We sell pool care products under our own brand and have them made under contract. We want a suction-side automatic cleaner for the floors of small and medium home pools. We supply the hose, so this request covers the cleaner only.

1. Volume: 40,000 a year.
2. Cost: at most €12 each ex works, packed, without hose.
3. Power: the pool's own pump only, drawing 4 to 6 m³/h at up to 0.4 bar of suction. Nothing electric in the water.
4. Travel: crosses the floor by itself at 2 m/min or more, in water up to 2 m deep.
5. Dirt: takes up sand and grit up to 4 mm and passes it to the pool's filter.
6. Sinking: lands on its underside when dropped in, and stays down although our hose floats.
7. Hose: fits the soft push-on cuff of our sectional hose, 32 mm bore, stretching to 35 mm, 45 mm deep. A twisting hose must not turn the cleaner over.
8. Handling: bears 50 N when lifted out full of water, and a 100 N tug of the hose along its connection.
9. Size: within 600 x 450 x 350 mm ready to use, so that it packs without folding.
10. Mass: at most 1.25 kg dry.
11. Environment: chlorinated water at 0 to 45 °C, and full sun. It must not mark a vinyl liner.
12. Life: 500 running hours before any part needs changing. The owner clears a blockage, or changes the part that wears fastest, without tools.
13. Appearance: no screw heads in view from either side or from above, and colours that can't wear off.

# The design

**What the pump gives, and what the owner does**

At 6 m³/h and 0.4 bar the pump offers 0.00167 m³/s x 40,000 Pa = 67 W, so power is plentiful. Cost, grit and 500 hours under water are the harder needs. The main loads are a 50 N lift at the handle, a 100 N tug along the hose pipe, and the shock of each working stroke.

**Moving without a gearbox**

1. *A soft valve drives the cleaner.* A turbine with gears and wheels has the power, but needs shafts, bearings and seals in gritty water, which works against €12. A hard swinging flapper is simpler, but grit can jam it on its seat. I choose a soft tube with a flattened waist that snaps shut about six times a second. Each closure stops the water column and jolts the cleaner forward. The column in a 238 mm inner pipe carries 1000 x 0.00167 x 0.238 = 0.4 N·s at full flow.

2. *The waist must close by itself.* Its slit is 30 x 2.6 mm. Pulled round, the same 63 mm perimeter encloses 316 mm², just under the pipe's narrowest 317 mm². The pipe widens to 401 mm² at its end. At full flow the pressure in the waist is therefore ½ x 1000 x (5.3² - 4.2²) = about 5 kPa below that at the end, less pipe friction. Hose suction reaches the chamber round the waist through the gap between inner and outer pipe, and pulls the waist open again. The margin shrinks with the square of the flow, so 4 m³/h is the critical trial.

3. *The tube leans at 41° to the floor.* At 60° the tip would stand 38 + 408 x 0.87 + 8 = about 400 mm high, over the 350 mm limit, and less of each jolt would point forward. At 41° the lower edge of the cone's flange clears the base deck by under 1 mm, so a flatter tube would soon cut into the base.

**Staying on the floor**

4. *A soft disc spreads the suction.* It is 400 mm across its fins, inside the 450 mm limit. Its TPU skin is 4 mm thick at the hub and 3.6 mm at the notches: 82,600 mm² x 3.9 mm x 1.2 g/cm³ is about 0.39 kg. Twice the thickness would break the 1.25 kg limit. Twelve runners keep the way in open, and 48 holes limit the grip. The disc turns freely on the foot pad.

5. *Grit needs a way in.* The lowest gap is about 5.4 mm at rest, at the disc's notches. Eight arches in the pad's sole give about 1300 mm², so water enters there at 1.3 m/s.

6. *Trim comes from a small weight and a small float.* A 27 g slug of 316 bar sits low in front, where the floating hose lifts. About 16 cm³ of foam sits high behind. All other rooms flood, so 2 m of depth doesn't load their walls, and notches in the pocket covers let air out. Flooded, the cleaner should weigh about 80 g, acting inside the 57 mm radius of the sole. This is an estimate to be tested.

**One frame, no screws in view**

7. *The frame is a single PP moulding.* Two half shells would need a row of screws or a weld. One piece parted on its centre plane carries handle, tube collar, socket, base and both pockets. Its 3.2 mm web runs between 23 mm wide flanges. With 50 N in the middle of a 110 mm handle span, 1.4 N·m on a section modulus of about 250 mm³ gives 6 MPa.

8. *The body is held from below.* Two 2.9 x 13 screws pass from the throat through the frame's 4 mm seat into the lower cone, hidden by the foot. A 100 N tug runs through outer pipe, nut, body, cemented lap, cone and screws. It puts 50 / 14 = 3.6 MPa under each screw head. The seat bends at roughly 50 x 4.3 / 27 = 8 MPa, taking a strip 10 mm wide.

**A valve that the owner can lift out**

9. *The valve sits in a cartridge.* Fixed straight into the body, the soft tube would have to be aligned blind and could be wrung by the nut. A ported PP sleeve holds both its ends, and keys stop it turning. One hand nut clamps the sleeve and traps the hose pipe.

10. *The hose pipe swivels on PTFE.* The nut leaves its flange 0.5 mm of play. Even 0.4 bar over the whole 39 mm washer is 48 N. At 18 mm radius and a friction of 0.1 that makes under 0.1 N·m. The spigot rises from 32 to 35 mm over 46 mm to suit the cuff.

**Materials and making at 40,000 a year**

Moulding suits every shaped part at this volume. Colour goes into the resin.

- PP: frame, covers, cartridge, inner pipe, ring and nut. It resists chlorine and flexes at snaps. Acetal is ruled out, since chlorine attacks it.
- ASA: body, cone and outer pipe. It stands sunlight, and solvent cement joins body to cone.
- TPU: disc and foot pad, the parts that touch the liner. The disc fills through a ring gate in its bore, which is punched out.
- TPE: the diaphragm, stripped off two cores.
- Foam: the float, blown in a shut mould.
- Ballast: sawn from bar and tumbled.
- Pipes: each is moulded on two cores that meet in the middle, so the bores narrow there.
- Nut: its shallow round thread strips off a plain core, which saves an unscrewing mould.
- Bought: two 316 screws, a PTFE washer 33 x 39 x 2 and an EPDM O-ring 42 x 1.5.

There are no cables or internal hoses.

**Assembly and service**

1. Press the ballast into the frame. Fit the right covers, the float and the left covers.
2. Snap the cone into the body dry, then run cement into the lap. Cement on a strained ring could craze it.
3. Slide the body down through the collar and drive the two screws from below.
4. Push the diaphragm on the inner pipe, slide the ring over its cuff, and push the cartridge down until its fingers snap.
5. Drop this valve into the body. Add O-ring, washer, outer pipe and nut.
6. Pull the foot pad over the base, then stretch the disc on the pad.

To clear a blockage, the owner undoes the nut, lifts off the outer pipe and draws out the valve. To change the diaphragm, the pipe is pushed down out of the cartridge, the ring slid up and the cuff pulled off.

**Check against the brief**

1. Volume: met by processes suited to 40,000 a year.
2. Cost: not costed; a price for each piece is needed before release. The motorless drive, single frame, stripped nut thread and three kinds of bought part serve it.
3. Power: no electrics, met. Steady beating from 4 to 6 m³/h is to be tested.
4. Travel: to be tested. 7 mm a beat at 6 Hz would give 2.5 m/min. Depth is met by flooding, except for the foam, whose lift under 0.2 bar is to be tested.
5. Grit: to be tested. The way in is 5.4 mm high at rest, but suction bends the soft disc down between its runners, and the waist is only 2.6 mm open at rest. At 4 m³/h water climbs the pad's 94 mm bore at 0.16 m/s, but 4 mm grit sinks at about 0.3 m/s; unless the arches' jets lift it, the bore must narrow.
6. Sinking: to be tested in water, with the hose. The trim is sensitive: a lighter TPU could leave the nose hanging about 15° down, and the slug would then be shortened.
7. Hose: spigot size met. Twist is to be tested: the swivel can pass on 0.086 x cos 41° = 0.065 N·m of roll, but the weight rights at most 0.8 N x 0.057 m = 0.046 N·m. The disc's suction must be shown to hold the rest.
8. Handling: handle met, at 6 MPa against PP's yield of roughly 20 MPa at 45 °C. The tug path's 8 MPa leaves out the screws' preload, so their torque and the seat's creep must be worked out. The disc's hold on the pad in a full lift is to be tested.
9. Size: met, 518 x 400 x 318 mm against 600 x 450 x 350 mm.
10. Mass: estimated at 1.1 kg against 1.25 kg. The pieces' volumes must be summed to show it.
11. Environment: materials chosen for it, but PP and TPU need grades stabilised against sunlight, still to be named. Ageing and liner marks are to be tested.
12. Life: to be tested. 500 h at 6 Hz is 10.8 million beats, and the diaphragm is the weak spot. Each beat's shock also pulls on the screws and lap; its peak must be measured and their fatigue checked. No step of the service needs a tool, but the hand forces are to be tested.
13. Appearance: met. The screws face down inside the throat, and the colour is in the resin.

The cone's barbs catch only 0.34 mm, because both rings are closed. They merely hold the lap while the cement sets, so the cement carries the tug.

design.py (build123d, millimetres) builds the pieces and their assembly, and ends with product, the parts list, where each made piece names the folder of its shop programs. Its other words: bodies: what moves as one, the first standing still; joins: how the copies of a body hold; joints: a tree, each at 0 in the pose drawn; holds_by: the pair that keeps a setting, or hand, or load; order: each copy with the way it comes from, and how far; show: about six seconds of the product at work; comes_out: pulls right out; limbs: a latch, tab or flap that bends as part of its piece; yearly: how many are made in a year; spec: the ratings, loads, sizes and flows of such a product; lead: screwed in along its way. Part 1 of 2:

FILE: design.py
"""Suction-side pool cleaner: a diaphragm chops the pump's flow, and each stop of the water column jolts the cleaner forward."""
import functools
import math

from build123d import *


DRAFT = 1
CORE_DRAFT = 0.6
CORE_SLOPE = math.tan(math.radians(CORE_DRAFT))
SHOULDER_SLOPE = math.tan(math.radians(2.5))  # shoulders that split halves form
FIT = 0.15  # play a side between mouldings
LATCH_PLAY = 0.3  # behind a catch, so that it drops in whatever the sizes' scatter
GATE_FLAT = 0.5  # sinks a gate's vestige

# The tube leans forward over the foot. Each ..._AT is a distance up its axis from the foot's axis.
LEAN, TUBE_Z = 41, 38
MOUTH_AT, BODY_AT, NUT_AT, TIP_AT = 20, 62, 195, 408
SIN, COS = math.sin(math.radians(LEAN)), math.cos(math.radians(LEAN))
SIDE = Plane.XZ  # the frame and what lies in its pockets are drawn on their side
TUBE = Plane((0, TUBE_Z, 0), x_dir=(SIN, COS, 0), z_dir=(-COS, SIN, 0))

# Disc. Outlines are corners with their radii.
DISC_R, DISC_TURN = 200, 15  # as moulded, without the waves that a soft disc takes in use
HUB_R, HUB_Z, STEP_R = 66, 13, 89
DISC_BORE_R, DISC_SEAT_Z = 50.6, 9
TEETH, NOTCH_R, TOOTH_R, DISC_T = 36, 160, 181, 3.6
RUNNERS, RUNNER_W, RUNNER_R, RIM_GAP, LAND_R = 12, 2, 66, 5.5, 177
DISC_UNDERSIDE = [(DISC_BORE_R, DISC_SEAT_Z, 0.8), (HUB_R - 8, DISC_SEAT_Z, 20), (STEP_R, 6.4, 200), (NOTCH_R + 2, RIM_GAP, 6), (LAND_R, 0, 0)]
DISC_SECTION = [*DISC_UNDERSIDE, (TOOTH_R + 1, 0, 0), (TOOTH_R + 1, 2.4, 0), (NOTCH_R + 2, RIM_GAP + DISC_T, 40), (STEP_R + 0.4, 10.6, 0), (STEP_R, 11.1, 0),
                (HUB_R + 1.5, 12, 1), (HUB_R - 0.5, HUB_Z, 2), (DISC_BORE_R, HUB_Z, 0.8)]
LONG_FIN = [(143, 7.5, 0), (NOTCH_R + 2, 7, 0), (178, 1, 0), (DISC_R + 1, 20.5, 2), (DISC_R - 2.5, 24, 2)]
SHORT_FIN = [(156, 7.5, 0), (NOTCH_R + 2, 7, 0), (178, 1, 0), (189, 11.7, 1.2), (187, 13.7, 1.2)]
FIN_ROOT, FIN_TIP, FIN_H = 3.4, 2.2, 25
VENTS, VENT_D, VENT_R = 6, 10, 83
HOLE_D, HOLE_R, HOLE_PITCH = 4, 96, 19
HOLE_RAYS = [(15, 2), (30, 3), (45, 2)]  # degrees from a vent, holes on that ray

# Foot pad. Plans give one side.
NECK_R = 50
RIM_Z, RIM_H, RIM_TOP_R, RIM_FOOT_R = 26.5, 8, 4, 1.2
RIM_PLAN = [(-68.5, 24, 5), (-57, 26, 2), (-51, 43, 8), (-25, 63.5, 8), (22, 63.5, 10), (52, 30, 6), (64, 24, 6)]
LUG_X, LUG_W, LUG_Y, LUG_T = -12, 23, 62.5, 4
KEEPER_Z, KEEPER_T = 14, 3
KEEPER_PLAN = [(-30, 38.5, 0), (-48, 38.5, 6), (-62, 14, 30)]
HEEL_R, HEEL_W = 53, 16
PAD_BORE_R, LIP = 47, 4
SOLE_R, SOLE_W, SOLE_H = 57, 5, 8.6
ARCHES, ARCH_W, REAR_ARCH_W = 8, 17, 30

# Frame
WALL, EDGE_R = 3, 1
FLANGE_HALF, WEB_HALF, BEAD_HALF, BEAD_T = 11.5, 1.6, 5, 2.5
SADDLE = [(-184, 143.5, 8), (-154, 158.5, 30), (-137, 170, 14), (-119, 170.5, 30)]
HANDLE_TOP = (-46, 201)
RIM_LINE = [(-235, 168, 16), (-224.5, 180, 4.5), *SADDLE, (*HANDLE_TOP, 46), (-4, 165, 150), (14, 143.3, 5), (58.5, 143, 25), (68, 74, 5), (55, 66, 2),
            (60.5, 49, 12), (43, 41.5, 4), (42, 30, 0), (-43.5, 30, 0), (-44, 35.5, 2), (-66, 49.5, 14), (-98, 45, 100), (-161, 29, 30), (-213.5, 93, 290)]
RIDGE_LINE = [(-236.3, 168.5, 17), (-225, 182.5, 5.5), (-184, 145.5, 7), (-119, 173, 0), (-45.7, 203.2, 48), (-2.6, 166.4, 150), (15, 145.3, 4),
              (60, 145, 27), (67.5, 95, 2), (63, 88, 0), (43, 46, 0), (48.5, 46, 0), (49, 31, 0), (-57, 31, 0), (-57, 47, 0), (-65, 52, 0),
              (-176, 36.5, 2), (-216.5, 93, 330)]
CROSS_RIB = [(-212, 92, 0), (-142, 108.3, 8), (-128, 124, 0)]
LOBE_RIB = [(-189.5, 97, 0), (-166, 68.5, 120), (-122, 39.5, 0)]
POD_RIB = [(12, 143.5, 0), (38, 105, 160), (54.5, 66, 0)]
GRIP_LINE = [(-102, 153, 0), (-96, 165.5, 11), (-45, 191.3, 41), (11, 135.7, 150), (40, 67.8, 16), (2, 67.8, 0)]
OPENING = [*GRIP_LINE, (-29, 35.5, 0), (-37, 38, 0), (-66, 60, 12), (-122, 45, 48), (-164, 78, 30), (-168, 96.5, 7), (-130, 105.5, 3)]
WINDOWS = [[(-225, 170, 2.5), (-191.5, 142, 4), (-190.5, 136.5, 1.5), (-218.5, 141.5, 3)],
           [(-187.5, 139, 1.2), (-177.5, 141.5, 4), (-169, 133.5, 1.2), (-185, 135.5, 2)],
           [(-217, 138, 2), (-164, 128.5, 10), (-157, 124.3, 1), (-211, 121, 2.5)],
           [(-209.5, 117.8, 2), (-180, 119.8, 3), (-174, 106.3, 2), (-201, 99.3, 3)],
           [(-177, 119.8, 1.5), (-153, 120.7, 5), (-145, 113.5, 2), (-171, 107, 3)],
           [(34.5, 98, 0.9), (44, 74.5, 0.9), (37, 81, 2)],
           [(36.5, 77, 1), (48.5, 68, 8), (52, 58.5, 6), (45.5, 53, 1), (33.5, 69.5, 2)],
           [(19.5, 62, 1), (31.5, 68, 1.5), (43, 50.5, 1), (36.5, 46.5, 2.5)]]
COLLAR_R, COLLAR_BLEND, COLLAR_FLARE = 29.5, 6, 20
COLLAR_AT, COLLAR_LEN, COLLAR_BORE_R = 135, 75, 26.4
COLLAR_LINE = [(-192, 139.5, 0), (*SADDLE[0][:2], 0), *SADDLE[1:], (*HANDLE_TOP, 0), (-93, 168, 0), (-111, 142, 25), (-111.5, 122, 10), (-140, 100, 0)]
SOCKET_R, SOCKET_FLARE, SOCKET_LEN, SOCKET_BLEND = 23, 11, 66, 5
CRADLE_R, CRADLE_LINE = 26, [(-19, 31.3), (-32.5, 43), (-48, 43), (-48, 31.3)]
BUTTRESS_HALF = 22
SEAT_T, THROAT_R, DRAIN_W = 4, 20.8, 3
SCREW_D, SCREW_LEN, SCREW_HEAD_D, SCREW_HEAD_H = 2.9, 13, 5.5, 2.4
SCREW_Y, SCREW_HOLE_D, PILOT_HOLE_D, BOSS_W = 16.5, 3.5, 2.4, 5.6
BASE_Z, BASE_T, DECK_T = 29.5, 2.6, 4
BASE_PLAN = [(-64.5, 0, 100), (-64, 20, 5), (-53.5, 22, 3), (-47.5, 40.5, 6), (-23.5, 59.5, 6), (20, 59.5, 7),
             (49.5, 26.5, 8), (60, 20.5, 5), (60.5, 0, 100)]

# Pockets for ballast and float, their covers and the covers' hooks
LOBE_XY, POD_XY = (-170, 64), (45, 109)
COVER_T, COVER_SEAT_Z, COVER_LAP, POCKET_LAND = 2, 9.9, 0.5, 0.4
CREASE_XY, CREASE_TURN, CROWN, CROWN_FALL, FACET_FALL = (38, 129), 45, 3, 2.5, 8
HOOK_W, HOOK_T, HOOK_BARB, HOOK_NOSE = 8, 1.8, 0.9, 3.5
LEDGE_W, LEDGE_OUT, LEDGE_HALF = 10, 1.2, 1.5
LOBE_HOOKS = {1: [(-194, 82), (-139, 45)], -1: [(-180, 79), (-173, 54)]}
POD_HOOKS = {1: [(33, 137), (60, 83)], -1: [(52, 130), (51, 87)]}
BLEED_R, LOBE_BLEEDS, POD_BLEEDS = 1.6, [(-194, 94), (-148, 36)], [(23, 140), (59, 72)]
BALLAST_XY, BALLAST_D, BALLAST_LEN = (-155.5, 47.5), 15, 19
SLEEVE_T, SLEEVE_HALF, SLEEVE_TIGHT, SLEEVE_TURN = 2, 4.5, 0.1, -28
FLOAT_FOOT_Z, FLOAT_PLAY, COVER_SKIRT = 110, 0.3, 1.5
NOTCH_W, NOTCH_DEPTH = 11, 4.6

# Body tube, from its lower end
BODY_LEN = NUT_AT - BODY_AT
BODY_R, BAND_R, BAND_LEN, JOURNAL_Z = 26, 26.3, 18, 98
BELL_R, BELL_LEN, CHAMBER_R, JOURNAL_PLAY = 24.6, 16.5, 24, 0.25
CATCH_Z, CATCH_LEN = 6.5, 4
CATCHES = [(-5, 4), (-19, 2.5), (21.5, 2.5)]  # place across the tube, width
KEY_W, KEY_R, KEY_LEN = 3, 28.2, 12
THREAD_D, PITCH, THREAD_DEPTH, FLANK, CREST_R, TURNS, THREAD_Z = 44, 3, 1, 35, 0.6, 2.5, 4.5
STUB_LEN, STUB_BORE_R, ROOF_T, SEAL_R, SEAL_W = 14, 18.85, 2.5, 21.1, 2.3
O_RING_BORE, O_RING_D = 42, 1.5

# Lower cone, from the face that sits on the socket
CONE_LEN = BODY_AT - MOUTH_AT
CONE_FLANGE_R, CONE_FLANGE_T, CONE_NECK_R, CONE_NECK_Z = 22.3, 2, 20, 13
CONE_WALL, CONE_BARB, PLUG_PLAY = 2.3, 0.55, 0.1
INLET_R, INLET_BORE_R, FLOOR_Z, NOSE_LEN = 13.2, 10.8, 17, 8

# Diaphragm, from its mouth; rows are the passage's place, width and gap
DIAPHRAGM_AT = MOUTH_AT + FLOOR_Z
FLANGE_T, FLANGE_SQUEEZE, BEAD_LEN = 5, 1, 16
DIAPHRAGM_LEN, SKIN, CUFF_LEN, MOUTH_R = 132, 2.3, 15, 12.3
PASSAGE = [(BEAD_LEN, 21.6, 21.2), (30, 21.8, 20.8), (43, 24, 15.5), (56, 28, 6.6), (69, 30, 2.6),
           (82, 28.4, 6), (94, 24.4, 14.6), (105, 21.8, 20.6), (116, 21.6, 21.2)]
ROOT_Z, WAIST_Z, OUTLET_Z = PASSAGE[1][0], PASSAGE[4][0], PASSAGE[-2][0]
RIBS, RIB_T, RIB_PITCH, RIB_Z = 5, 2.2, 4.4, 80
RIDGES, RIDGE_PITCH, RIDGE_H, LIP_W, WAIST_OPEN = 3, 3, 0.2, 16, 12
RING_W, RING_T, RING_SQUEEZE, CUFF_STRETCH = 5, 1.2, 0.1, 0.2

# Inner pipe, from its lower end
INNER_AT = DIAPHRAGM_AT + DIAPHRAGM_LEN - CUFF_LEN + 1
INNER_R, INNER_BORE_R, INNER_LEN, INNER_BEAD = 12.5, 11.3, 238, 0.4
STOP_R, STOP_T, SNAP_BEAD = 14.3, 2, 0.55
CUFF_R = INNER_R - CUFF_STRETCH + SKIN
RING_BORE_R, RING_Z = CUFF_R - RING_SQUEEZE, DIAPHRAGM_LEN - CUFF_LEN + 8

# Cartridge, from its lower end
CARTRIDGE_AT = DIAPHRAGM_AT + FLANGE_T - FLANGE_SQUEEZE
CARTRIDGE_R, CARTRIDGE_LEN = STUB_BORE_R - FIT, NUT_AT + STUB_LEN - CARTRIDGE_AT
BEAD_SEAT_R, BUSH_R, BRIM_R, BRIM_T = 17.2, 16.65, 20.8, 2
LOCATOR_Z, LOCATOR_T = DIAPHRAGM_AT + DIAPHRAGM_LEN + STOP_T - CARTRIDGE_AT, 2.5
FINGERS, FINGER_W, FINGER_T, FINGER_LEN = 4, 7, 1.4, 9.5
PORT_W, PORTS = 22, [(15, LOCATOR_Z - 4), (LOCATOR_Z + 5, LOCATOR_Z + 20)]  # from, to
TAB_W, TAB_R, TAB_LEN = 4, 19.7, 6

# Swivel: washer, outer pipe (from its flange) and nut
WASHER_BORE, WASHER_D, WASHER_T = 33, 39, 2
SWIVEL_R, SWIVEL_T, SWIVEL_PLAY, PILOT_LEN = 19.8, 3, 0.5, 13
WASHER_AT = NUT_AT + STUB_LEN + BRIM_T
OUTER_AT = WASHER_AT + WASHER_T
OUTER_LEN = TIP_AT - OUTER_AT
OUTER_R, OUTER_STEP_R, OUTER_STEP_Z, STOP_BAND_R, STOP_BAND_LEN = 17.6, 18.2, 8, 18, 11
HOSE_LEN, HOSE_R, TIP_R = 46, 17.5, 16  # taper for the soft 35 mm push-fit cuff of sectional cleaner hose, whose bore is 32
OUTER_BORE_R = 15.1
NUT_R, NUT_LEN, NUT_GAP, CROWN_R, CROWN_LEN = 24.3, 24, 0.5, 22.4, 5.5
NUT_RIBS, NUT_RIB_W, NUT_RIB_R, NUT_RIB_TURN = 6, 3, 25.1, 15


def rounded(corners, plane=Plane.XY):
    """A closed outline through corners (u, v) or (u, v, radius)."""
    with BuildSketch() as sketch:
        with BuildLine():
            FilletPolyline([c[:2] for c in corners], radius=[c[2] if len(c) > 2 else 0 for c in corners], close=True)
        make_face()
    face = sketch.face()
    return plane * (face if face.normal_at().Z > 0 else -face)


def section(corners):
    """Half a section through the z axis, to revolve."""
    return rounded(corners, Plane.XZ)


def both_sides(plan):
    return rounded([*plan, *((x, -y, r) for x, y, r in reversed(plan) if y)])


def grown(face, by):
    with BuildSketch() as sketch:
        add(face)
        offset(amount=by)
    return sketch.face()


def strip(corners, width):
    """A rib of even width along an open line."""
    with BuildSketch() as sketch:
        with BuildLine():
            FilletPolyline([c[:2] for c in corners], radius=[c[2] for c in corners[1:-1]])
            offset(amount=width / 2)
        make_face()
    face = sketch.face()
    return face if face.normal_at().Z > 0 else -face


def tapered(face, start, end, angle=DRAFT):
    """A drafted prism: the outline lies at z = start and shrinks toward z = end."""
    way = math.copysign(1, end - start)
    with BuildPart() as prism:
        extrude(Pos(0, 0, start) * face, abs(end - start), dir=(0, 0, way))
        draft(prism.faces().filter_by(lambda f: abs(f.normal_at().Z) < 0.5), Plane((0, 0, start), z_dir=(0, 0, way)), angle)
    return prism.part


def level(shape, z):
    """The edges that lie at that height."""
    return ShapeList(e for e in shape.edges() if all(abs((e @ t).Z - z) < 1e-3 for t in (0, 0.5, 1)))


def gate_flat(part):
    return Plane.YZ.offset(part.bounding_box().max.X - GATE_FLAT)


def thread(start, turns, play=0.0):
    """The hand nut's right-hand thread, in half turns. Round and shallow as on a jar's cap, since it is stripped off its core"""
    crest, round_r, flank = THREAD_D / 2 + play, CREST_R + play, math.radians(FLANK)
    root, apex = THREAD_D / 2 - THREAD_DEPTH - 0.3, crest - round_r + round_r / math.sin(flank)
    foot = (apex - root) * math.tan(flank)
    with BuildPart() as turn:
        with BuildLine() as path:
            Helix(PITCH, PITCH / 2, crest)
        sweep(section([(root, -foot), (apex, 0, round_r), (root, foot)]), path.line, is_frenet=True)
    return [Pos(0, 0, start + k * PITCH / 2) * Rot(0, 0, 180 * k) * turn.part for k in range(round(2 * turns))]


def fin(corners, foot, top):
    """An upright blade with that outline, foot thick at the floor and top thick at the fins' height."""
    with BuildPart() as blade:
        extrude(section(corners), FIN_ROOT, both=True)
        extrude(rounded([(-foot / 2, 0), (foot / 2, 0), (top / 2, FIN_H), (-top / 2, FIN_H)], Plane.YZ), DISC_R + 5, mode=Mode.INTERSECT)
    return blade.part


def disc_holes():
    """Centre and diameter of each hole; they limit the disc's grip on the floor."""
    holes = []
    for k in range(VENTS):
        rays = [(0, VENT_R, VENT_D), *((turn, HOLE_R + n * HOLE_PITCH, HOLE_D) for turn, count in HOLE_RAYS for n in range(count))]
        holes += [(Vector(r, 0).rotate(Axis.Z, 30 + k * 360 / VENTS + turn), d) for turn, r, d in rays]
    return holes


def make_disc():
    with BuildPart() as disc:
        revolve(section(DISC_SECTION), Axis.Z)
        teeth = [(*tuple(Vector(NOTCH_R if k % 2 else TOOTH_R, 0).rotate(Axis.Z, k * 180 / TEETH))[:2], 3) for k in range(2 * TEETH)]
        extrude(rounded(teeth), HUB_Z + 1, both=True, mode=Mode.INTERSECT)
        for corners, start in ((LONG_FIN, 0), (SHORT_FIN, 360 / TEETH)):
            blade = fin(corners, FIN_ROOT, FIN_TIP)
            with PolarLocations(0, TEETH // 2, start):
                add(blade)
        # The soft teeth lie on the floor and ride over leaves. Runners keep the way in open, 5.5 high at the notches and 9 at the foot
        runner = fin([(RUNNER_R + 6, 0, 3), (NOTCH_R - 16, 0, 10), (NOTCH_R - 3, RIM_GAP + 1, 0), (RUNNER_R, DISC_SEAT_Z + 1, 0)], RUNNER_W, FIN_ROOT)
        with PolarLocations(0, RUNNERS, 90 / RUNNERS):
            add(runner)
        with BuildSketch():
            for centre, d in disc_holes():
                with Locations(centre):
                    Circle(d / 2)
        extrude(amount=HUB_Z, mode=Mode.SUBTRACT)
    return disc.part


def pad_groove():
    """The room in the pad's rim: the groove for the base flange, and the opening between its lips."""
    flange = both_sides(BASE_PLAN)
    with BuildPart() as room:
        extrude(Pos(0, 0, BASE_Z) * grown(flange, FIT), BASE_T)
        extrude(Pos(0, 0, BASE_Z) * grown(flange, 0.5 - LIP), RIM_H)
    return room.part


def make_foot_pad():
    with BuildPart() as pad:
        add(tapered(both_sides(RIM_PLAN), RIM_Z, RIM_Z + RIM_H, 3))
        fillet(level(pad.part, RIM_Z + RIM_H), RIM_TOP_R)
        fillet(level(pad.part, RIM_Z), RIM_FOOT_R)
        revolve(section([(0, 0), (SOLE_R - 0.2, 0, 2), (SOLE_R, SOLE_H - 0.3), (NECK_R, SOLE_H), (NECK_R, RIM_Z + 1), (0, RIM_Z + 1)]), Axis.Z)
        # Keeper, heel and lugs hold the disc down in its track.
        extrude(Pos(0, 0, KEEPER_Z) * both_sides(KEEPER_PLAN), KEEPER_T)
        extrude(section([(PAD_BORE_R, KEEPER_Z), (HEEL_R, KEEPER_Z, 1), (HEEL_R, RIM_Z + 1), (PAD_BORE_R, RIM_Z + 1)]), HEEL_W / 2, both=True)
        front, back = LUG_X - LUG_W / 2, LUG_X + LUG_W / 2
        for side in (1, -1):
            lug = [(front, LUG_Y, 1), (back, LUG_Y, 1), (back, PAD_BORE_R, 0), (back - LUG_T, PAD_BORE_R, 0),
                   (back - LUG_T, LUG_Y - LUG_T, 1), (front, LUG_Y - LUG_T + 0.4, 1)]
            extrude(Pos(0, 0, KEEPER_Z) * rounded([(x, side * y, r) for x, y, r in lug]), RIM_Z + 1 - KEEPER_Z)
        bore = [(SOLE_R - SOLE_W, 0), (SOLE_R - SOLE_W - 0.3, SOLE_H - 3.5, 2), (PAD_BORE_R + 0.4, SOLE_H - 1.5, 1), (PAD_BORE_R, BASE_Z)]
        revolve(section([(0, 0), *bore, (0, BASE_Z)]), Axis.Z, mode=Mode.SUBTRACT)
        add(pad_groove(), mode=Mode.SUBTRACT)
        with BuildSketch():  # water and dirt come in through arches in the sole, as high as the disc's hub
            with PolarLocations(NECK_R, ARCHES):
                Rectangle(SOLE_R / 2, ARCH_W)
            with Locations((NECK_R, 0)):
                Rectangle(SOLE_R / 2, REAR_ARCH_W)
        extrude(amount=DISC_SEAT_Z, taper=3, mode=Mode.SUBTRACT)
    return pad.part


@functools.cache
def bays():
    """What lies between the frame's flanges: the ballast's lobe, the open middle and the float's pod."""
    with BuildSketch() as sketch:
        add(grown(rounded(RIM_LINE), -WALL))
        for rib in (CROSS_RIB, LOBE_RIB, POD_RIB):
            add(strip(rib, WALL), mode=Mode.SUBTRACT)
    faces = []
    for face in sketch.faces().sort_by(Axis.X):
        with BuildSketch() as bay:
            add(face)
            offset(amount=-1.6)
            offset(amount=1.6)
        faces.append(bay.face())
    return faces


def hook_planes(bay, points):
    """At each hook: the origin on the pocket's wall, x into the pocket, z across the frame."""
    wall = grown(bay, -POCKET_LAND).outer_wire()
    feet = [wall.closest_points((*p, 0))[0] for p in points]
    return [Plane(foot, x_dir=Vector(p) - foot, z_dir=(0, 0, 1)) for foot, p in zip(feet, points)]


def pockets():
    lobe, _, pod = bays()
    return [(lobe, LOBE_HOOKS), (pod, POD_HOOKS)]


def collar_bore_r(at):
    return COLLAR_BORE_R + (at - COLLAR_AT) * CORE_SLOPE


def collar_bore():
    """The taper that carries the body, with a keyway above and below."""
    end = COLLAR_AT + COLLAR_LEN
    with BuildPart() as bore:
        revolve(section([(0, COLLAR_AT), (COLLAR_BORE_R, COLLAR_AT), (collar_bore_r(end), end), (0, end)]), Axis.Z)
        keyway = rounded([(x * (KEY_R + 1), y * (KEY_W / 2 + 0.7)) for x, y in ((1, 1), (-1, 1), (-1, -1), (1, -1))])
        add(tapered(keyway, end, BODY_AT + JOURNAL_Z - 1, CORE_DRAFT))
    return TUBE * bore.part


def horn(r, start, lead):
    """The socket's outside or throat: round at start, flaring sideways toward the base."""
    with BuildPart() as flare:
        for run in (-lead, SOCKET_LEN):
            with BuildSketch(TUBE.offset(start - run)):
                wide, high = r + SOCKET_FLARE * run / SOCKET_LEN, r + run * CORE_SLOPE
                Ellipse(max(wide, high), min(wide, high), rotation=90 if wide > high else 0)
        loft()
    return flare.part


def funnel(r, start, height, blend):
    """A horn, blended into the level face at that height."""
    deck = height - 0.5
    with BuildPart() as stub:
        add(horn(r, start, 25))
        split(bisect_by=Plane((0, deck - 1, 0), z_dir=(0, 1, 0)))
        with Locations((0, deck - 1, 0)):
            Box(110, 2, 80)
        fillet(stub.edges().filter_by(lambda e: e.geom_type != GeomType.LINE and abs((e @ 0.5).Y - deck) < 1e-3), blend)
        split(bisect_by=TUBE.offset(start), keep=Keep.BOTTOM)
        split(bisect_by=Plane((0, deck + 0.05, 0), z_dir=(0, 1, 0)))
    return stub.part


def socket_bore():
    """The seat that the cone is screwed to, with notches that flood and drain the cone's hollow foot; and the throat under it."""
    r, under = INLET_R + FIT, MOUTH_AT - SEAT_T - 1
    with BuildPart() as seat:
        revolve(section([(0, under), (r + 0.1, under), (r, MOUTH_AT - 0.5), (r + 0.5, MOUTH_AT),
                         (SOCKET_R + 0.1, MOUTH_AT), (SOCKET_R + 0.6, MOUTH_AT + 20), (0, MOUTH_AT + 20)]), Axis.Z)
        with BuildSketch(Plane.XY.offset(under)):
            SlotOverall(2 * (r + DRAIN_W), DRAIN_W)
            with GridLocations(0, 2 * SCREW_Y, 1, 2):
                Circle(SCREW_HOLE_D / 2)
        extrude(amount=SEAT_T + 1)
    return [TUBE * seat.part, funnel(THROAT_R, MOUTH_AT - SEAT_T, BASE_Z, SOCKET_BLEND + WALL)]


def base_plate():
    """The flange that the foot pad grips, and the deck between the pad's lips."""
    floor = Plane((0, BASE_Z, 0), x_dir=(1, 0, 0), z_dir=(0, 1, 0))
    flange = both_sides(BASE_PLAN)
    with BuildPart() as base:
        for plan, t in ((flange, BASE_T), (grown(flange, 0.2 - LIP), DECK_T)):
            with BuildPart() as layer:
                extrude(floor * plan, t)
                edge = BASE_Z + t - LUG_Y * CORE_SLOPE
                camber = [(BASE_Z, -LUG_Y), (edge, -LUG_Y), (BASE_Z + t, 0), (edge, LUG_Y), (BASE_Z, LUG_Y)]
                extrude(rounded(camber, Plane.YZ), 2 * LUG_Y, both=True, mode=Mode.INTERSECT)
    return base.part


def blended_ring(web, blend):
    """The collar's section, run out into a web of that half thickness."""
    with BuildSketch(TUBE.offset(COLLAR_AT - 5)) as ring:
        Circle(COLLAR_R)
        Rectangle(2 * (math.sqrt((COLLAR_R + blend) ** 2 - (web + blend) ** 2) + 0.5), 2 * web)
        fillet(ring.vertices().filter_by(lambda v: abs(math.hypot(v.X, v.Y) - COLLAR_R) < 1e-3 and abs(v.Y) > 0.1), blend)
    return ring.sketch


def collar():
    """One side of the saddle round the body; the top flange widens into it."""
    outline = rounded(COLLAR_LINE)
    with BuildPart() as saddle:
        extrude(blended_ring(FLANGE_HALF - 2, COLLAR_FLARE), COLLAR_LEN + 10)
        add(tapered(Pos(0.8, -2.2) * outline, COLLAR_R + 1, -COLLAR_R - 1, CORE_DRAFT), mode=Mode.SUBTRACT)
        extrude(blended_ring(WEB_HALF - 0.4, COLLAR_BLEND), COLLAR_LEN + 10)
        add(tapered(outline, 0, COLLAR_R + 1), mode=Mode.INTERSECT)
    return saddle.part


def buttress():
    """One side of the cross rib's end, where it climbs the collar."""
    start, end = (Vector(corner[:2]) for corner in CROSS_RIB[1:])
    run, low, half = (end - start).length, FLANGE_HALF - 1.5, WALL / 2 - 0.1
    with BuildPart() as rib:
        add(tapered(rounded([(1.5, -half), (run, -half), (run, half), (1.5, half)]), low, BUTTRESS_HALF))
        extrude(section([(0, low), (run + 1, low), (run + 1, BUTTRESS_HALF)]), WALL, both=True, mode=Mode.INTERSECT)
    return Plane(start, x_dir=end - start, z_dir=(0, 0, 1)) * rib.part


def cradle():
    """One side of the lip that runs on from the socket, under the cone's neck."""
    with BuildPart() as lip:
        with BuildSketch(TUBE):
            Circle(CRADLE_R)
        extrude(amount=2 * MOUTH_AT)
        add(tapered(rounded(CRADLE_LINE), 0, CRADLE_R), mode=Mode.INTERSECT)
    return lip.part


def sleeve():
    """One side of the ballast's seat, which bridges its pocket"""
    bore = (BALLAST_D - SLEEVE_TIGHT) / 2
    with BuildSketch() as outline:
        Circle(bore + SLEEVE_T)
        Rectangle(WALL, 2 * (bore + SLEEVE_T + 2.5))
    with BuildPart() as seat:
        add(tapered(outline.face(), 0, SLEEVE_HALF))
        revolve(section([(0, 0), (bore, 0), (bore, SLEEVE_HALF - 0.5), (bore + 0.5, SLEEVE_HALF), (0, SLEEVE_HALF)]), Axis.Z, mode=Mode.SUBTRACT)
    return Pos(*BALLAST_XY) * Rot(0, 0, SLEEVE_TURN) * seat.part


def window(corners):
    """The room of a window in one side of the web, with its eased edge."""
    outline = rounded(corners)
    with BuildPart() as room:
        extrude(grown(outline, 2), WEB_HALF)
        with BuildPart(mode=Mode.SUBTRACT) as web:
            extrude(grown(outline, 3) - outline, WEB_HALF)
            fillet(web.faces().sort_by(Axis.Z)[-1].inner_wires()[0].edges(), EDGE_R * 0.7)
    return room.part


def frame_skin():
    """The frame before its collar and socket are cored."""
    with BuildPart() as frame:
        # One side: flanges round a thin web, and a ridge that takes the knocks.
        add(tapered(rounded(RIM_LINE), 0, FLANGE_HALF))
        add(tapered(bays()[1], FLANGE_HALF, WEB_HALF), mode=Mode.SUBTRACT)
        fillet(level(frame.part, FLANGE_HALF), EDGE_R)
        with BuildPart():
            extrude(rounded(RIDGE_LINE), WEB_HALF)
            fillet(faces().sort_by(Axis.Z)[-1].edges(), EDGE_R)
        add(tapered(rounded(OPENING), FLANGE_HALF + 1, 0, CORE_DRAFT), mode=Mode.SUBTRACT)
        with BuildPart():  # the bead that the fingers close round
            add(tapered(strip(GRIP_LINE, BEAD_T), 0, BEAD_HALF))
            fillet(faces().sort_by(Axis.Z)[-1].edges(), EDGE_R / 2)
        for corners in WINDOWS:
            add(window(corners), mode=Mode.SUBTRACT)
        for bay, hooks in pockets():
            extrude(Pos(0, 0, COVER_SEAT_Z) * grown(bay, COVER_LAP), COVER_T, mode=Mode.SUBTRACT)
            add(tapered(grown(bay, -POCKET_LAND), COVER_SEAT_Z, 0, CORE_DRAFT), mode=Mode.SUBTRACT)
            with BuildSketch(*hook_planes(bay, hooks[1] + hooks[-1])):
                Rectangle(2 * LEDGE_OUT, LEDGE_W)
            extrude(amount=LEDGE_HALF)
        for feature in (sleeve(), collar(), buttress(), cradle()):
            add(feature)
        mirror(about=Plane.XY)
        add(funnel(SOCKET_R, MOUTH_AT, BASE_Z + DECK_T, SOCKET_BLEND))
        add(base_plate())
    return frame.part


def make_frame():
    with BuildPart() as frame:
        add(frame_skin())
        add([collar_bore(), *socket_bore()], mode=Mode.SUBTRACT)
    return frame.part


def hook(plane, side, root):
    """A cover's snap arm; it reaches across the frame's middle and catches behind a ledge."""
    arm, catch = LEDGE_OUT + FIT, -LEDGE_HALF - LATCH_PLAY
    corners = [(arm, root), (arm, catch), (arm - HOOK_BARB, catch), (arm - HOOK_BARB, catch - 0.5), (arm + 0.4, catch - HOOK_NOSE),
               (arm + HOOK_T - 0.3, catch - HOOK_NOSE), (arm + HOOK_T + 0.2, root)]
    tip = catch - HOOK_NOSE
    with BuildPart() as snap:
        extrude(section([(u, side * z) for u, z in corners]), HOOK_W / 2, both=True)
        flanks = [(-HOOK_W / 2, root), (0.25 - HOOK_W / 2, tip), (HOOK_W / 2 - 0.25, tip), (HOOK_W / 2, root)]
        extrude(rounded([(v, side * z) for v, z in flanks], Plane.YZ), HOOK_W, both=True, mode=Mode.INTERSECT)
    return plane * snap.part


def float_outline(bay, hooks):
    """The top of the pocket, clear of the wall and the hooks."""
    with BuildSketch() as sketch:
        add(grown(bay, -POCKET_LAND - FLOAT_PLAY))
        with Locations(*(plane.location for plane in hook_planes(bay, hooks[1] + hooks[-1]))):
            RectangleRounded(2 * NOTCH_DEPTH, NOTCH_W, 1.6, mode=Mode.SUBTRACT)
        split(bisect_by=Plane((0, FLOAT_FOOT_Z, 0), z_dir=(0, 1, 0)))
        offset(amount=-1.5)
        offset(amount=1.5)
    return sketch.face()


def local(shape, origin):
    return Pos(-origin[0], -origin[1]) * shape


def bleeds(bay, points, side):
    """Notches in a cover's edge at the top and foot of its pocket, so that no air stays there and spoils the trim"""
    edge = grown(bay, COVER_LAP - FIT).outer_wire()
    with BuildPart() as notches:
        with BuildSketch(Plane.XY.offset(side * COVER_SEAT_Z)):
            with Locations(*(edge.closest_points((*p, 0))[0] for p in points)):
                Circle(BLEED_R)
        extrude(amount=side * (COVER_T + CROWN + 1), taper=-DRAFT)
    return notches.part


def ballast_cover(side):
    bay, hooks = pockets()[0]
    with BuildPart() as cover:
        add(local(tapered(grown(bay, COVER_LAP - FIT), side * COVER_SEAT_Z, side * (COVER_SEAT_Z + COVER_T)), LOBE_XY))
        fillet(level(cover.part, side * (COVER_SEAT_Z + COVER_T)), 0.6)
        split(bisect_by=gate_flat(cover.part), keep=Keep.BOTTOM)
        add(local(bleeds(bay, LOBE_BLEEDS, side), LOBE_XY), mode=Mode.SUBTRACT)
        for plane in hook_planes(bay, hooks[side]):
            add(local(hook(plane, side, COVER_SEAT_Z + 0.5), LOBE_XY))
    return cover.part


def make_left_ballast_cover():
    return ballast_cover(1)


def make_right_ballast_cover():
    return ballast_cover(-1)


def make_ballast():
    """A length of bar, pressed into its sleeve. With it the flooded cleaner weighs 80 g, which acts inside the sole, and sinks foot first"""
    with BuildPart() as ballast:
        Cylinder(BALLAST_D / 2, BALLAST_LEN)
    return ballast.part


def pod_roof(height, side):
    """The room under the float cover's two facets, which meet at a soft crease."""
    across = Vector(0, 1).rotate(Axis.Z, CREASE_TURN)
    long, short = (height - run * math.tan(math.radians(fall)) for run, fall in ((70, CROWN_FALL), (25, FACET_FALL)))
    corners = [(-70, -height, 0), (-70, long, 0), (0, height, 30), (25, short, 0), (25, -height, 0)]
    with BuildPart() as roof:
        extrude(section([(u, side * z, r) for u, z, r in corners]), 60, both=True)
    return Plane((*CREASE_XY, 0), x_dir=across, z_dir=(0, 0, 1)) * roof.part


def pod_hollow(side, play=0.0):
    """The room inside a float cover's crown."""
    top = COVER_SEAT_Z + CROWN - play
    with BuildPart() as hollow:
        add(tapered(grown(pockets()[1][0], -POCKET_LAND - COVER_SKIRT - play), side * (COVER_SEAT_Z - 1), side * (top + 1)))
        add(pod_roof(top, side), mode=Mode.INTERSECT)
    return local(hollow.part, POD_XY)


def float_cover(side):
    bay, hooks = pockets()[1]
    top = COVER_SEAT_Z + COVER_T + CROWN
    with BuildPart() as cover:
        add(local(tapered(grown(bay, COVER_LAP - FIT), side * COVER_SEAT_Z, side * (top + 1)), POD_XY))
        add([pod_hollow(side), local(bleeds(bay, POD_BLEEDS, side), POD_XY)], mode=Mode.SUBTRACT)
        for plane in hook_planes(bay, hooks[side]):
            add(local(hook(plane, side, top), POD_XY))
        add(local(pod_roof(top, side), POD_XY), mode=Mode.INTERSECT)
        split(bisect_by=gate_flat(cover.part), keep=Keep.BOTTOM)
    return cover.part


def make_left_float_cover():
    return float_cover(1)


def make_right_float_cover():
    return float_cover(-1)


def make_float():
    """Wedged in the top of its pod, where it rights the cleaner most and pitches it least"""
    bay, hooks = pockets()[1]
    with BuildPart() as foam:
        add(local(tapered(float_outline(bay, hooks), 0, COVER_SEAT_Z + CROWN, 1.5), POD_XY))
        with BuildPart(mode=Mode.INTERSECT):
            add(pod_hollow(1, FLOAT_PLAY))
            extrude(local(bay, POD_XY), COVER_SEAT_Z)
        mirror(about=Plane.XY)
    return foam.part


def catch_places():
    """Three catches on each side: place across the tube, side, width."""
    return [(x, side, w) for x, w in CATCHES for side in (1, -1)]


def chamber_r(z):
    return CHAMBER_R - (z - BELL_LEN) * CORE_SLOPE


def tabs(r, width, top, length):
    """The cartridge's two keys, or their keyways in the body's stub."""
    with BuildPart() as pair:
        for way in (1, -1):
            outline = [(CARTRIDGE_R - 1, top - length - 1.5), (r - 0.1, top - length), (r, top), (CARTRIDGE_R - 1, top)]
            extrude(section([(way * u, z) for u, z in outline]), width / 2, both=True)
    return pair.part


def make_body_tube():
    """The chamber round the cartridge; keys in the frame's collar keep it from turning with the nut."""
    top, roof = BODY_LEN + STUB_LEN, BODY_LEN - ROOF_T
    journal = [collar_bore_r(BODY_AT + z) - JOURNAL_PLAY for z in (JOURNAL_Z, BODY_LEN)]
    root, land = THREAD_D / 2 - THREAD_DEPTH, BODY_LEN + SEAL_W
    barrel = [(BELL_R + 0.6, 0), (BAND_R, 0, 0.3), (BAND_R, BAND_LEN), (BODY_R, BAND_LEN + 0.4), (BODY_R, JOURNAL_Z - 2), (journal[0], JOURNAL_Z),
              (journal[1], BODY_LEN - 4 * SHOULDER_SLOPE, 0.5)]
    seal_groove = [(SEAL_R, BODY_LEN + 1.5 * SHOULDER_SLOPE), (SEAL_R, land), (THREAD_D / 2, land + SHOULDER_SLOPE), (THREAD_D / 2, land + 0.6)]
    stub = [(root, land + 0.9), (root, top - 0.5), (root - 0.3, top), (STUB_BORE_R + 0.5, top), (STUB_BORE_R + STUB_LEN * CORE_SLOPE, top - 0.5),
            (STUB_BORE_R, roof + 1.5), (STUB_BORE_R + 1.5, roof)]
    chamber = [(chamber_r(roof), roof, 1), (CHAMBER_R, BELL_LEN), (BELL_R, BELL_LEN), (BELL_R + BELL_LEN * CORE_SLOPE, 0.8)]
    with BuildPart() as body:
        revolve(section(barrel + seal_groove + stub + chamber), Axis.Z)
        add(thread(BODY_LEN + THREAD_Z, TURNS))
        for way in (1, -1):
            key = [(BODY_R - 1, JOURNAL_Z), (KEY_R, JOURNAL_Z + 2), (KEY_R, JOURNAL_Z + KEY_LEN), (BODY_R - 1, JOURNAL_Z + KEY_LEN)]
            extrude(section([(way * r, z) for r, z in key]), KEY_W / 2, both=True)
        for x, way, w in catch_places():
            window = Plane((x, way * BAND_R, CATCH_Z + CATCH_LEN / 2), x_dir=(1, 0, 0), z_dir=(0, -way, 0))
            with BuildSketch(window):
                Rectangle(w + 0.5, CATCH_LEN)
            extrude(amount=BAND_R - 5, taper=CORE_DRAFT, mode=Mode.SUBTRACT)
        add(tabs(TAB_R + FIT, TAB_W + 4 * FIT, top, TAB_LEN + 1), mode=Mode.SUBTRACT)
    return body.part


def cone_hollow():
    """The room between the cone's neck and its inlet, less the two screw bosses"""
    neck, top = CONE_NECK_R - CONE_WALL, FLOOR_Z - CONE_WALL
    with BuildPart() as room:
        revolve(section([(INLET_R, 0), (neck, 0), (neck - 0.2, top, 0.6), (INLET_R + 0.2, top, 0.6)]), Axis.Z)
        extrude(section([(-BOSS_W / 2, 0), (BOSS_W / 2, 0), (BOSS_W / 2 + 0.2, top), (-BOSS_W / 2 - 0.2, top)]), CONE_NECK_R, both=True, mode=Mode.SUBTRACT)
        with GridLocations(0, 2 * SCREW_Y, 1, 2):
            Cone(PILOT_HOLE_D / 2, PILOT_HOLE_D / 2 - top * CORE_SLOPE, top, align=(Align.CENTER, Align.CENTER, Align.MIN))
            Cone(SCREW_D / 2 + 0.1, PILOT_HOLE_D / 2 - 0.1, 0.7, align=(Align.CENTER, Align.CENTER, Align.MIN))
    return room.part


def make_lower_cone():
    """Snapped and cemented into the body, and screwed down on the frame's socket. The diaphragm seals on its floor, round a loose nose."""
    plug, end = BELL_R - PLUG_PLAY, CONE_LEN + BELL_LEN - 0.5
    root, catch = plug + BELL_LEN * CORE_SLOPE, CONE_LEN + CATCH_Z + LATCH_PLAY
    nose, tip = MOUTH_R - FIT, FLOOR_Z + NOSE_LEN
    inlet = [(INLET_BORE_R + (FLOOR_Z + SEAT_T) * CORE_SLOPE, -SEAT_T, 1.2), (INLET_R - 0.5, -SEAT_T), (INLET_R - 0.05, 0.6 - SEAT_T), (INLET_R, 0)]
    flange = [(CONE_FLANGE_R, 0, 0.4), (CONE_FLANGE_R, CONE_FLANGE_T, 0.6), (CONE_NECK_R, CONE_FLANGE_T + 2 * SHOULDER_SLOPE, 0.5)]
    outside = [(CONE_NECK_R, CONE_NECK_Z, 5), (BAND_R - 0.1, CONE_LEN - 1.5 * SHOULDER_SLOPE, 0.3), (root, CONE_LEN), (plug, end - 1), (plug - 0.5, end)]
    inside = [(plug - 1.6, end), (plug - 1.6 - 20 * CORE_SLOPE, CONE_LEN - 3, 10), (STUB_BORE_R + 0.1, FLOOR_Z + FLANGE_T + 1), (STUB_BORE_R, FLOOR_Z)]
    floor = [(nose, FLOOR_Z, 0.4), (nose - 0.1, tip - 2), (nose - 0.6, tip), (INLET_BORE_R + 0.1, tip), (INLET_BORE_R, FLOOR_Z)]
    barb = [(plug - 0.5, catch), (plug + CONE_BARB, catch), (plug + CONE_BARB, catch + 0.8), (plug - 0.5, catch + CATCH_LEN)]
    with BuildPart() as cone:
        revolve(section(inlet + flange + outside + inside + floor), Axis.Z)
        add(cone_hollow(), mode=Mode.SUBTRACT)
        for x, way, w in catch_places():
            with BuildPart():
                revolve(section(barb), Axis.Z)
                with Locations((x, way * BAND_R / 2, 0)):
                    Box(w - 0.3, BAND_R, 2 * end, mode=Mode.INTERSECT)
    return cone.part


def make_screw():
    """Pan-head tapping screw, ISO 7049"""
    r, head = SCREW_D / 2, SCREW_HEAD_D / 2
    with BuildPart() as screw:
        shank = [(0, -SCREW_LEN), (0.3, -SCREW_LEN), (r, 2.3 - SCREW_LEN), (r, 0)]
        revolve(section([*shank, (head, 0), (head, 1.4), (head - 1, SCREW_HEAD_H), (0, SCREW_HEAD_H)]), Axis.Z)
    return screw.part


def port(start, end):
    """A pair of openings across the cartridge."""
    with BuildPart() as pair:
        with BuildSketch(Plane.XZ):
            with Locations((0, (start + end) / 2)):
                RectangleRounded(PORT_W, end - start, 4)
        extrude(amount=BRIM_R, both=True, taper=-DRAFT)
    return pair.part


def finger_section():
    """The locator's fingers lean in, and their tips close under the inner pipe's snap bead."""
    hole, root = INNER_R + SNAP_BEAD + FIT, LOCATOR_Z + LOCATOR_T
    return [(hole, root), (hole + FINGER_T + 0.3, root), (INNER_R + FINGER_T - 0.2, root + FINGER_LEN), (INNER_R, root + FINGER_LEN)]


def make_cartridge():
    """Holds both ends of the valve straight, and comes out with it at the hand nut. The nut clamps its brim, and its foot squeezes the diaphragm's flange.
    The lower ports give the waist room; hose suction reaches the chamber through the upper ones"""
    top, root, hole = CARTRIDGE_LEN + BRIM_T, LOCATOR_Z + LOCATOR_T, INNER_R + SNAP_BEAD + FIT
    outside = [(BEAD_SEAT_R + 0.3, 0), (CARTRIDGE_R, 0, 0.3), (CARTRIDGE_R, CARTRIDGE_LEN), (BRIM_R, CARTRIDGE_LEN), (BRIM_R, top, 0.3)]
    bush = [(BUSH_R + 0.4, top), (BUSH_R, top - 0.5), (BUSH_R - (top - root) * CORE_SLOPE, root, 0.5)]
    locator = [(hole, root), (hole + 0.05, LOCATOR_Z + 0.3), (hole + 0.3, LOCATOR_Z), (BEAD_SEAT_R - LOCATOR_Z * CORE_SLOPE, LOCATOR_Z, 0.5), (BEAD_SEAT_R, 0.5)]
    with BuildPart() as cartridge:
        revolve(section(outside + bush + locator), Axis.Z)
        add(tabs(TAB_R, TAB_W, CARTRIDGE_LEN, TAB_LEN))
        for start, end in PORTS:
            add(port(start, end), mode=Mode.SUBTRACT)
        with BuildPart():
            revolve(section(finger_section()), Axis.Z)
            with BuildSketch(Plane.XY.offset(root)):
                with PolarLocations(INNER_R, FINGERS):
                    Rectangle(INNER_R / 2, FINGER_W)
            extrude(amount=FINGER_LEN, taper=DRAFT, mode=Mode.INTERSECT)
        split(bisect_by=gate_flat(cartridge.part), keep=Keep.BOTTOM)
    return cartridge.part


def waist(skin):
    """The diaphragm between its beads: round at both ends, pinched flat in the middle."""
    with BuildPart() as tube:
        for z, width, gap in PASSAGE:
            with BuildSketch(Plane.XY.offset(z)):
                SlotOverall(width + 2 * skin, gap + 2 * skin, rotation=90)
        loft()
    return tube.part


def diaphragm_bore():
    cuff, bore, sunk = DIAPHRAGM_LEN - CUFF_LEN, INNER_R - CUFF_STRETCH, PASSAGE[0][2] / 2 - 0.6
    groove = [(bore, cuff + 1), (bore + INNER_BEAD, cuff + 2.5), (bore + INNER_BEAD, cuff + 4), (bore, cuff + 5)]
    with BuildPart() as water:
        add(waist(0))
        revolve(section([(0, 0), (MOUTH_R + 0.8, 0), (MOUTH_R, 1), (MOUTH_R - 0.1, NOSE_LEN + 1, 10), (sunk, ROOT_Z - 4), (0, ROOT_Z - 4)]), Axis.Z)
        revolve(section([(0, OUTLET_Z + 1), (sunk, OUTLET_Z + 1), *groove, (bore, DIAPHRAGM_LEN - 0.8), (bore + 0.6, DIAPHRAGM_LEN), (0, DIAPHRAGM_LEN)]), Axis.Z)
    return water.part


def diaphragm_skin():
    """Bead and cuff run out into the wall that flexes on long tapers, inside and outside, with no step to start a tear."""
    cuff, bead, sunk = DIAPHRAGM_LEN - CUFF_LEN, BEAD_SEAT_R - 0.3, PASSAGE[0][2] / 2 + SKIN - 0.6
    ridge = [(bead, 0), (BEAD_SEAT_R + RIDGE_H, 0.5), (BEAD_SEAT_R + RIDGE_H, 2), (bead, 2.5)]
    ridges = [(r, FLANGE_T + 0.7 + k * RIDGE_PITCH + z, 0.2) for k in range(RIDGES) for r, z in ridge]
    taper = [(bead, BEAD_LEN, 2), (sunk + 1.2, ROOT_Z - 8, 15), (sunk, ROOT_Z), (0, ROOT_Z)]
    below, above = RING_Z - RING_W / 2 - 0.2, RING_Z + RING_W / 2 + 0.2
    ring_seat = [(CUFF_R + 0.6, cuff, 5), (CUFF_R + 0.6, below, 0.3), (CUFF_R, below), (CUFF_R, above), (CUFF_R + 0.2, above + 1), (CUFF_R - 0.2, DIAPHRAGM_LEN)]
    with BuildPart() as diaphragm:
        with BuildPart():  # lengthwise ribs stiffen the outlet side
            revolve(section([(0, RIB_Z), (4, RIB_Z), (CUFF_R, RIB_Z + 14, 12), (CUFF_R - 0.3, cuff - 1), (0, cuff - 1)]), Axis.Z)
            with BuildSketch(Plane.YZ):
                with Locations((0, cuff)), GridLocations(RIB_PITCH, 0, RIBS, 1):
                    Rectangle(RIB_T, 2 * (cuff - RIB_Z + 1))
            extrude(amount=CUFF_R + 1, both=True, taper=DRAFT, mode=Mode.INTERSECT)
        add(waist(SKIN))
        revolve(section([(0, 0), (CARTRIDGE_R, 0, 1), (CARTRIDGE_R, FLANGE_T, 0.2), (bead, FLANGE_T), *ridges, *taper]), Axis.Z)
        revolve(section([(0, OUTLET_Z - 1), (sunk - 0.2, OUTLET_Z - 1), *ring_seat, (0, DIAPHRAGM_LEN)]), Axis.Z)
    return diaphragm.part


def make_diaphragm():
    """Suction in the chamber pulls the waist open. Even pulled round it is the narrowest place in the path, so the rush of water always shuts it"""
    with BuildPart() as diaphragm:
        add(diaphragm_skin())
        add(diaphragm_bore(), mode=Mode.SUBTRACT)
    return diaphragm.part


def make_retaining_ring():
    """Slides down the inner pipe once the cuff is on, and squeezes it behind the pipe's bead"""
    half, outside = RING_W / 2, RING_BORE_R + RING_T
    bore = [(RING_BORE_R + 0.4, half), (RING_BORE_R + 0.3, 1.5), (RING_BORE_R + 0.01, 0.6)]  # a narrow land, which two thumbs can slide
    with BuildPart() as ring:
        revolve(section([(RING_BORE_R, 0), (outside, 0), (outside - 0.03, half, 0.2), *bore]), Axis.Z)
        mirror(about=Plane.XY)
    return ring.part


def make_inner_pipe():
    """Carries the water column from the diaphragm to the hose. It snaps straight into the cartridge, and its stop takes each beat's thrust"""
    locator, middle, snap = CARTRIDGE_AT + LOCATOR_Z - INNER_AT, INNER_LEN / 2, INNER_R + SNAP_BEAD
    catch = locator + LOCATOR_T + FINGER_LEN - 0.04
    bead = [(INNER_R - 0.4, 0), (INNER_R + INNER_BEAD, 1.5), (INNER_R + INNER_BEAD, 3), (INNER_R, 4)]
    stop = [(INNER_R, locator - STOP_T), (STOP_R, locator - STOP_T, 0.3), (STOP_R, locator)]
    journal = [(snap, locator), (snap, locator + LOCATOR_T - 0.5), (INNER_R, locator + LOCATOR_T + 1.5)]
    snap_bead = [(INNER_R, catch), (snap, catch + SNAP_BEAD), (snap, catch + 1.2), (INNER_R, catch + 3.5)]
    tip = [(INNER_R, INNER_LEN - 1), (INNER_R - 0.4, INNER_LEN)]
    bore = [(INNER_BORE_R, INNER_LEN), (INNER_BORE_R - middle * CORE_SLOPE, middle), (INNER_BORE_R, 0)]
    with BuildPart() as pipe:
        revolve(section(bead + stop + journal + snap_bead + tip + bore), Axis.Z)
        split(bisect_by=gate_flat(pipe.part), keep=Keep.BOTTOM)
    return pipe.part


def make_thrust_washer():
    """Flat PTFE ring, DIN 7603 A, on which the outer pipe turns"""
    with BuildPart() as washer:
        with BuildSketch():
            Circle(WASHER_D / 2)
            Circle(WASHER_BORE / 2, mode=Mode.SUBTRACT)
        extrude(amount=WASHER_T)
    return washer.part


def make_outer_pipe():
    """Turns in the cartridge's top, so that the hose can't twist the cleaner over; suction draws its flange down on the washer."""
    pilot_r, hose = WASHER_BORE / 2 - FIT, OUTER_LEN - HOSE_LEN
    half, band = (OUTER_LEN + PILOT_LEN) / 2, hose - STOP_BAND_LEN
    pilot = [(pilot_r - 0.4, -PILOT_LEN), (pilot_r, 1 - PILOT_LEN), (pilot_r, 0)]
    flange = [(SWIVEL_R, 0, 0.3), (SWIVEL_R, SWIVEL_T, 0.3), (OUTER_STEP_R, SWIVEL_T), (OUTER_STEP_R, OUTER_STEP_Z)]
    barrel = [(OUTER_R, OUTER_STEP_Z + 0.8), (OUTER_R, band), (STOP_BAND_R, band + 0.3), (STOP_BAND_R, hose - 0.5)]
    spigot = [(HOSE_R, hose), (HOSE_R - 0.4, OUTER_LEN - 4, 8), (TIP_R, OUTER_LEN, 0.4)]
    bore = [(OUTER_BORE_R, OUTER_LEN), (OUTER_BORE_R - half * CORE_SLOPE, half - PILOT_LEN), (OUTER_BORE_R, -PILOT_LEN)]
    with BuildPart() as pipe:
        revolve(section(pilot + flange + barrel + spigot + bore), Axis.Z)
        split(bisect_by=gate_flat(pipe.part), keep=Keep.BOTTOM)
    return pipe.part

def make_hand_nut():
    """Its inner shoulder clamps the cartridge's brim on the body's stub, and leaves the swivel its play."""
    seat, grip = STUB_LEN + BRIM_T, NUT_LEN - CROWN_LEN
    lip, cup = seat + WASHER_T + SWIVEL_T + SWIVEL_PLAY, SWIVEL_R + FIT
    bore, mouth = THREAD_D / 2 - THREAD_DEPTH + FIT, THREAD_D / 2 + FIT + 0.1
    rib = tapered(rounded([(x * NUT_RIB_W / 2, y * NUT_RIB_W / 2, 1) for x, y in ((1, 1), (-1, 1), (-1, -1), (1, -1))]), NUT_GAP, grip - 0.6, CORE_DRAFT)
    seal_seat = [(mouth + 0.4, NUT_GAP), (mouth + 0.03, NUT_GAP + 0.4), (mouth - 0.03, SEAL_W + 1)]
    thread_bore = [(bore + 0.15, SEAL_W + 1.8), (bore, seat), (cup + 0.07, seat), (cup, lip)]
    neck = [(OUTER_STEP_R + FIT + 0.4, lip), (OUTER_STEP_R + FIT + 0.05, lip + 0.4), (OUTER_STEP_R + FIT, NUT_LEN)]
    with BuildPart() as nut:
        revolve(section([(0, NUT_GAP), (NUT_R, NUT_GAP, 0.4), (NUT_R - 0.25, grip, 0.5), (CROWN_R, grip), (CROWN_R - 0.1, NUT_LEN, 0.6), (0, NUT_LEN)]), Axis.Z)
        with PolarLocations(NUT_RIB_R - NUT_RIB_W / 2, NUT_RIBS, NUT_RIB_TURN):
            add(rib)
        revolve(section([(0, NUT_GAP), *seal_seat, *thread_bore, *neck, (0, NUT_LEN)]), Axis.Z, mode=Mode.SUBTRACT)
        add(thread(THREAD_Z - PITCH, TURNS + 1.5, FIT), mode=Mode.SUBTRACT)
    return nut.part


def make_o_ring():
    """O-ring 42 x 1.5, ISO 3601. It brakes the nut and keeps grit out of the thread"""
    with BuildPart() as ring:
        Torus((O_RING_BORE + O_RING_D) / 2, O_RING_D / 2)
    return ring.part


def on_tube(at):
    return SIDE.location * TUBE.location * Pos(0, 0, at)


def in_pocket(origin):
    return SIDE.location * Pos(*origin)


if __name__ == "__main__":
    assembly = Compound(children=[
        SIDE.location * make_frame(),  # Frame-1
        Location() * make_foot_pad(),  # Foot pad-1
        Rot(0, 0, DISC_TURN) * make_disc(),  # Disc-1
        in_pocket(BALLAST_XY) * make_ballast(),  # Ballast-1
        in_pocket(LOBE_XY) * make_left_ballast_cover(),  # Left ballast cover-1
        in_pocket(LOBE_XY) * make_right_ballast_cover(),  # Right ballast cover-1
        in_pocket(POD_XY) * make_float(),  # Float-1
        in_pocket(POD_XY) * make_left_float_cover(),  # Left float cover-1
        in_pocket(POD_XY) * make_right_float_cover(),  # Right float cover-1
        on_tube(BODY_AT) * make_body_tube(),  # Body tube-1
        on_tube(MOUTH_AT) * make_lower_cone(),  # Lower cone-1
        *[on_tube(MOUTH_AT - SEAT_T) * Pos(0, y) * Rot(180, 0, 0) * make_screw() for y in (-SCREW_Y, SCREW_Y)],  # Screw
        on_tube(CARTRIDGE_AT) * make_cartridge(),  # Cartridge-1
        on_tube(DIAPHRAGM_AT) * make_diaphragm(),  # Diaphragm-1
        on_tube(DIAPHRAGM_AT + RING_Z) * make_retaining_ring(),  # Retaining ring-1
        on_tube(INNER_AT) * make_inner_pipe(),  # Inner pipe-1
        on_tube(NUT_AT + SEAL_W - O_RING_D / 2) * make_o_ring(),  # O-ring-1
        on_tube(WASHER_AT) * make_thrust_washer(),  # Thrust washer-1
        on_tube(OUTER_AT) * make_outer_pipe(),  # Outer pipe-1
        on_tube(NUT_AT) * make_hand_nut(),  # Hand nut-1
    ])

YELLOW, BLACK, GREY, WHITE = "#f0ae2a plastic", "#1c1c1f plastic", "#cfcfd2 plastic", "white plastic"
UP_TUBE, DOWN_TUBE = [-COS, 0, SIN], [COS, 0, -SIN]
BEAT_HZ = 6


def at(place):
    return list(on_tube(place).position)


def made(name, material, finish):
    return {name: {"folder": name.lower().replace(" ", "_"), "material": material, "finish": finish}}


product = {
    "name": "Suction-side pool cleaner",
    "yearly": 40000,
    "pieces": {
        **made("Frame", "PP", BLACK),
        **made("Foot pad", "TPU", BLACK),
        **made("Disc", "TPU", YELLOW),
        **made("Ballast", "stainless steel 316", "stainless steel"),
        **made("Left ballast cover", "PP", YELLOW),
        **made("Right ballast cover", "PP", YELLOW),
        **made("Float", "foam", WHITE),
        **made("Left float cover", "PP", YELLOW),
        **made("Right float cover", "PP", YELLOW),
        **made("Body tube", "ASA", GREY),
        **made("Lower cone", "ASA", GREY),
        "Screw": {"bought": "TAPPING 2.9x13", "material": "stainless steel 316", "finish": "stainless steel"},
        **made("Cartridge", "PP", "#24305e plastic"),
        **made("Diaphragm", "TPE", "#d6e27a plastic"),
        **made("Retaining ring", "PP", WHITE),
        **made("Inner pipe", "PP", WHITE),
        "Thrust washer": {"bought": "flat PTFE ring DIN 7603 A 33 x 39 x 2", "material": "PTFE", "finish": WHITE},
        **made("Outer pipe", "ASA", GREY),
        **made("Hand nut", "PP", YELLOW),
        "O-ring": {"bought": "ORING 42x1.5", "material": "rubber EPDM"},
    },
    "bodies": {"frame": ["Frame-1"], "disc": ["Disc-1"], "outer pipe": ["Outer pipe-1"], "nut": ["Hand nut-1"]},
    "joints": [
        {"name": "disc", "type": "hinge", "on": "frame", "moves": "disc", "at": [0, 0, DISC_SEAT_Z], "axis": [0, 0, 1]},
        {"name": "swivel", "type": "hinge", "on": "frame", "moves": "outer pipe", "at": at(OUTER_AT), "axis": UP_TUBE},
        {"name": "nut", "type": "screw", "on": "frame", "moves": "nut", "at": at(NUT_AT), "axis": UP_TUBE, "pitch": PITCH, "range": [0, 360 * (TURNS + 1)],
         "comes_out": True, "holds_by": ["O-ring-1", "Hand nut-1"]},
    ],
    "joins": [
        ["Foot pad-1", "Frame-1", "snap"],  # its soft lip is stretched over the base flange, and pulls off again
        *([f"{side} {pocket} cover-1", "Frame-1", "snap"] for side in ("Left", "Right") for pocket in ("ballast", "float")),
        ["Ballast-1", "Frame-1", "press"],
        ["Lower cone-1", "Body tube-1", "glue"],  # solvent cement, run in at seam and windows after the dry snap, seals the lap and takes its play
        ["Lower cone-1", "Body tube-1", "snap"],  # the barbs hold it while the cement sets; they are low, since both rings are closed
        ["Inner pipe-1", "Cartridge-1", "snap"],
        ["Diaphragm-1", "Inner pipe-1", "press"],  # stretched over the pipe's bead
        ["Retaining ring-1", "Diaphragm-1", "press"],
    ],
    "limbs": [
        {"name": name, "of": "Diaphragm-1", "box": [[min(0, way * CUFF_R), -LIP_W / 2, ROOT_Z], [max(0, way * CUFF_R), LIP_W / 2, WAIST_Z + 4]],
         "at": list((on_tube(DIAPHRAGM_AT) * Pos(way * INLET_BORE_R, 0, ROOT_Z)).position), "axis": [0, way, 0], "range": [0, WAIST_OPEN]}
        for name, way in (("upper lip", 1), ("lower lip", -1))
    ],
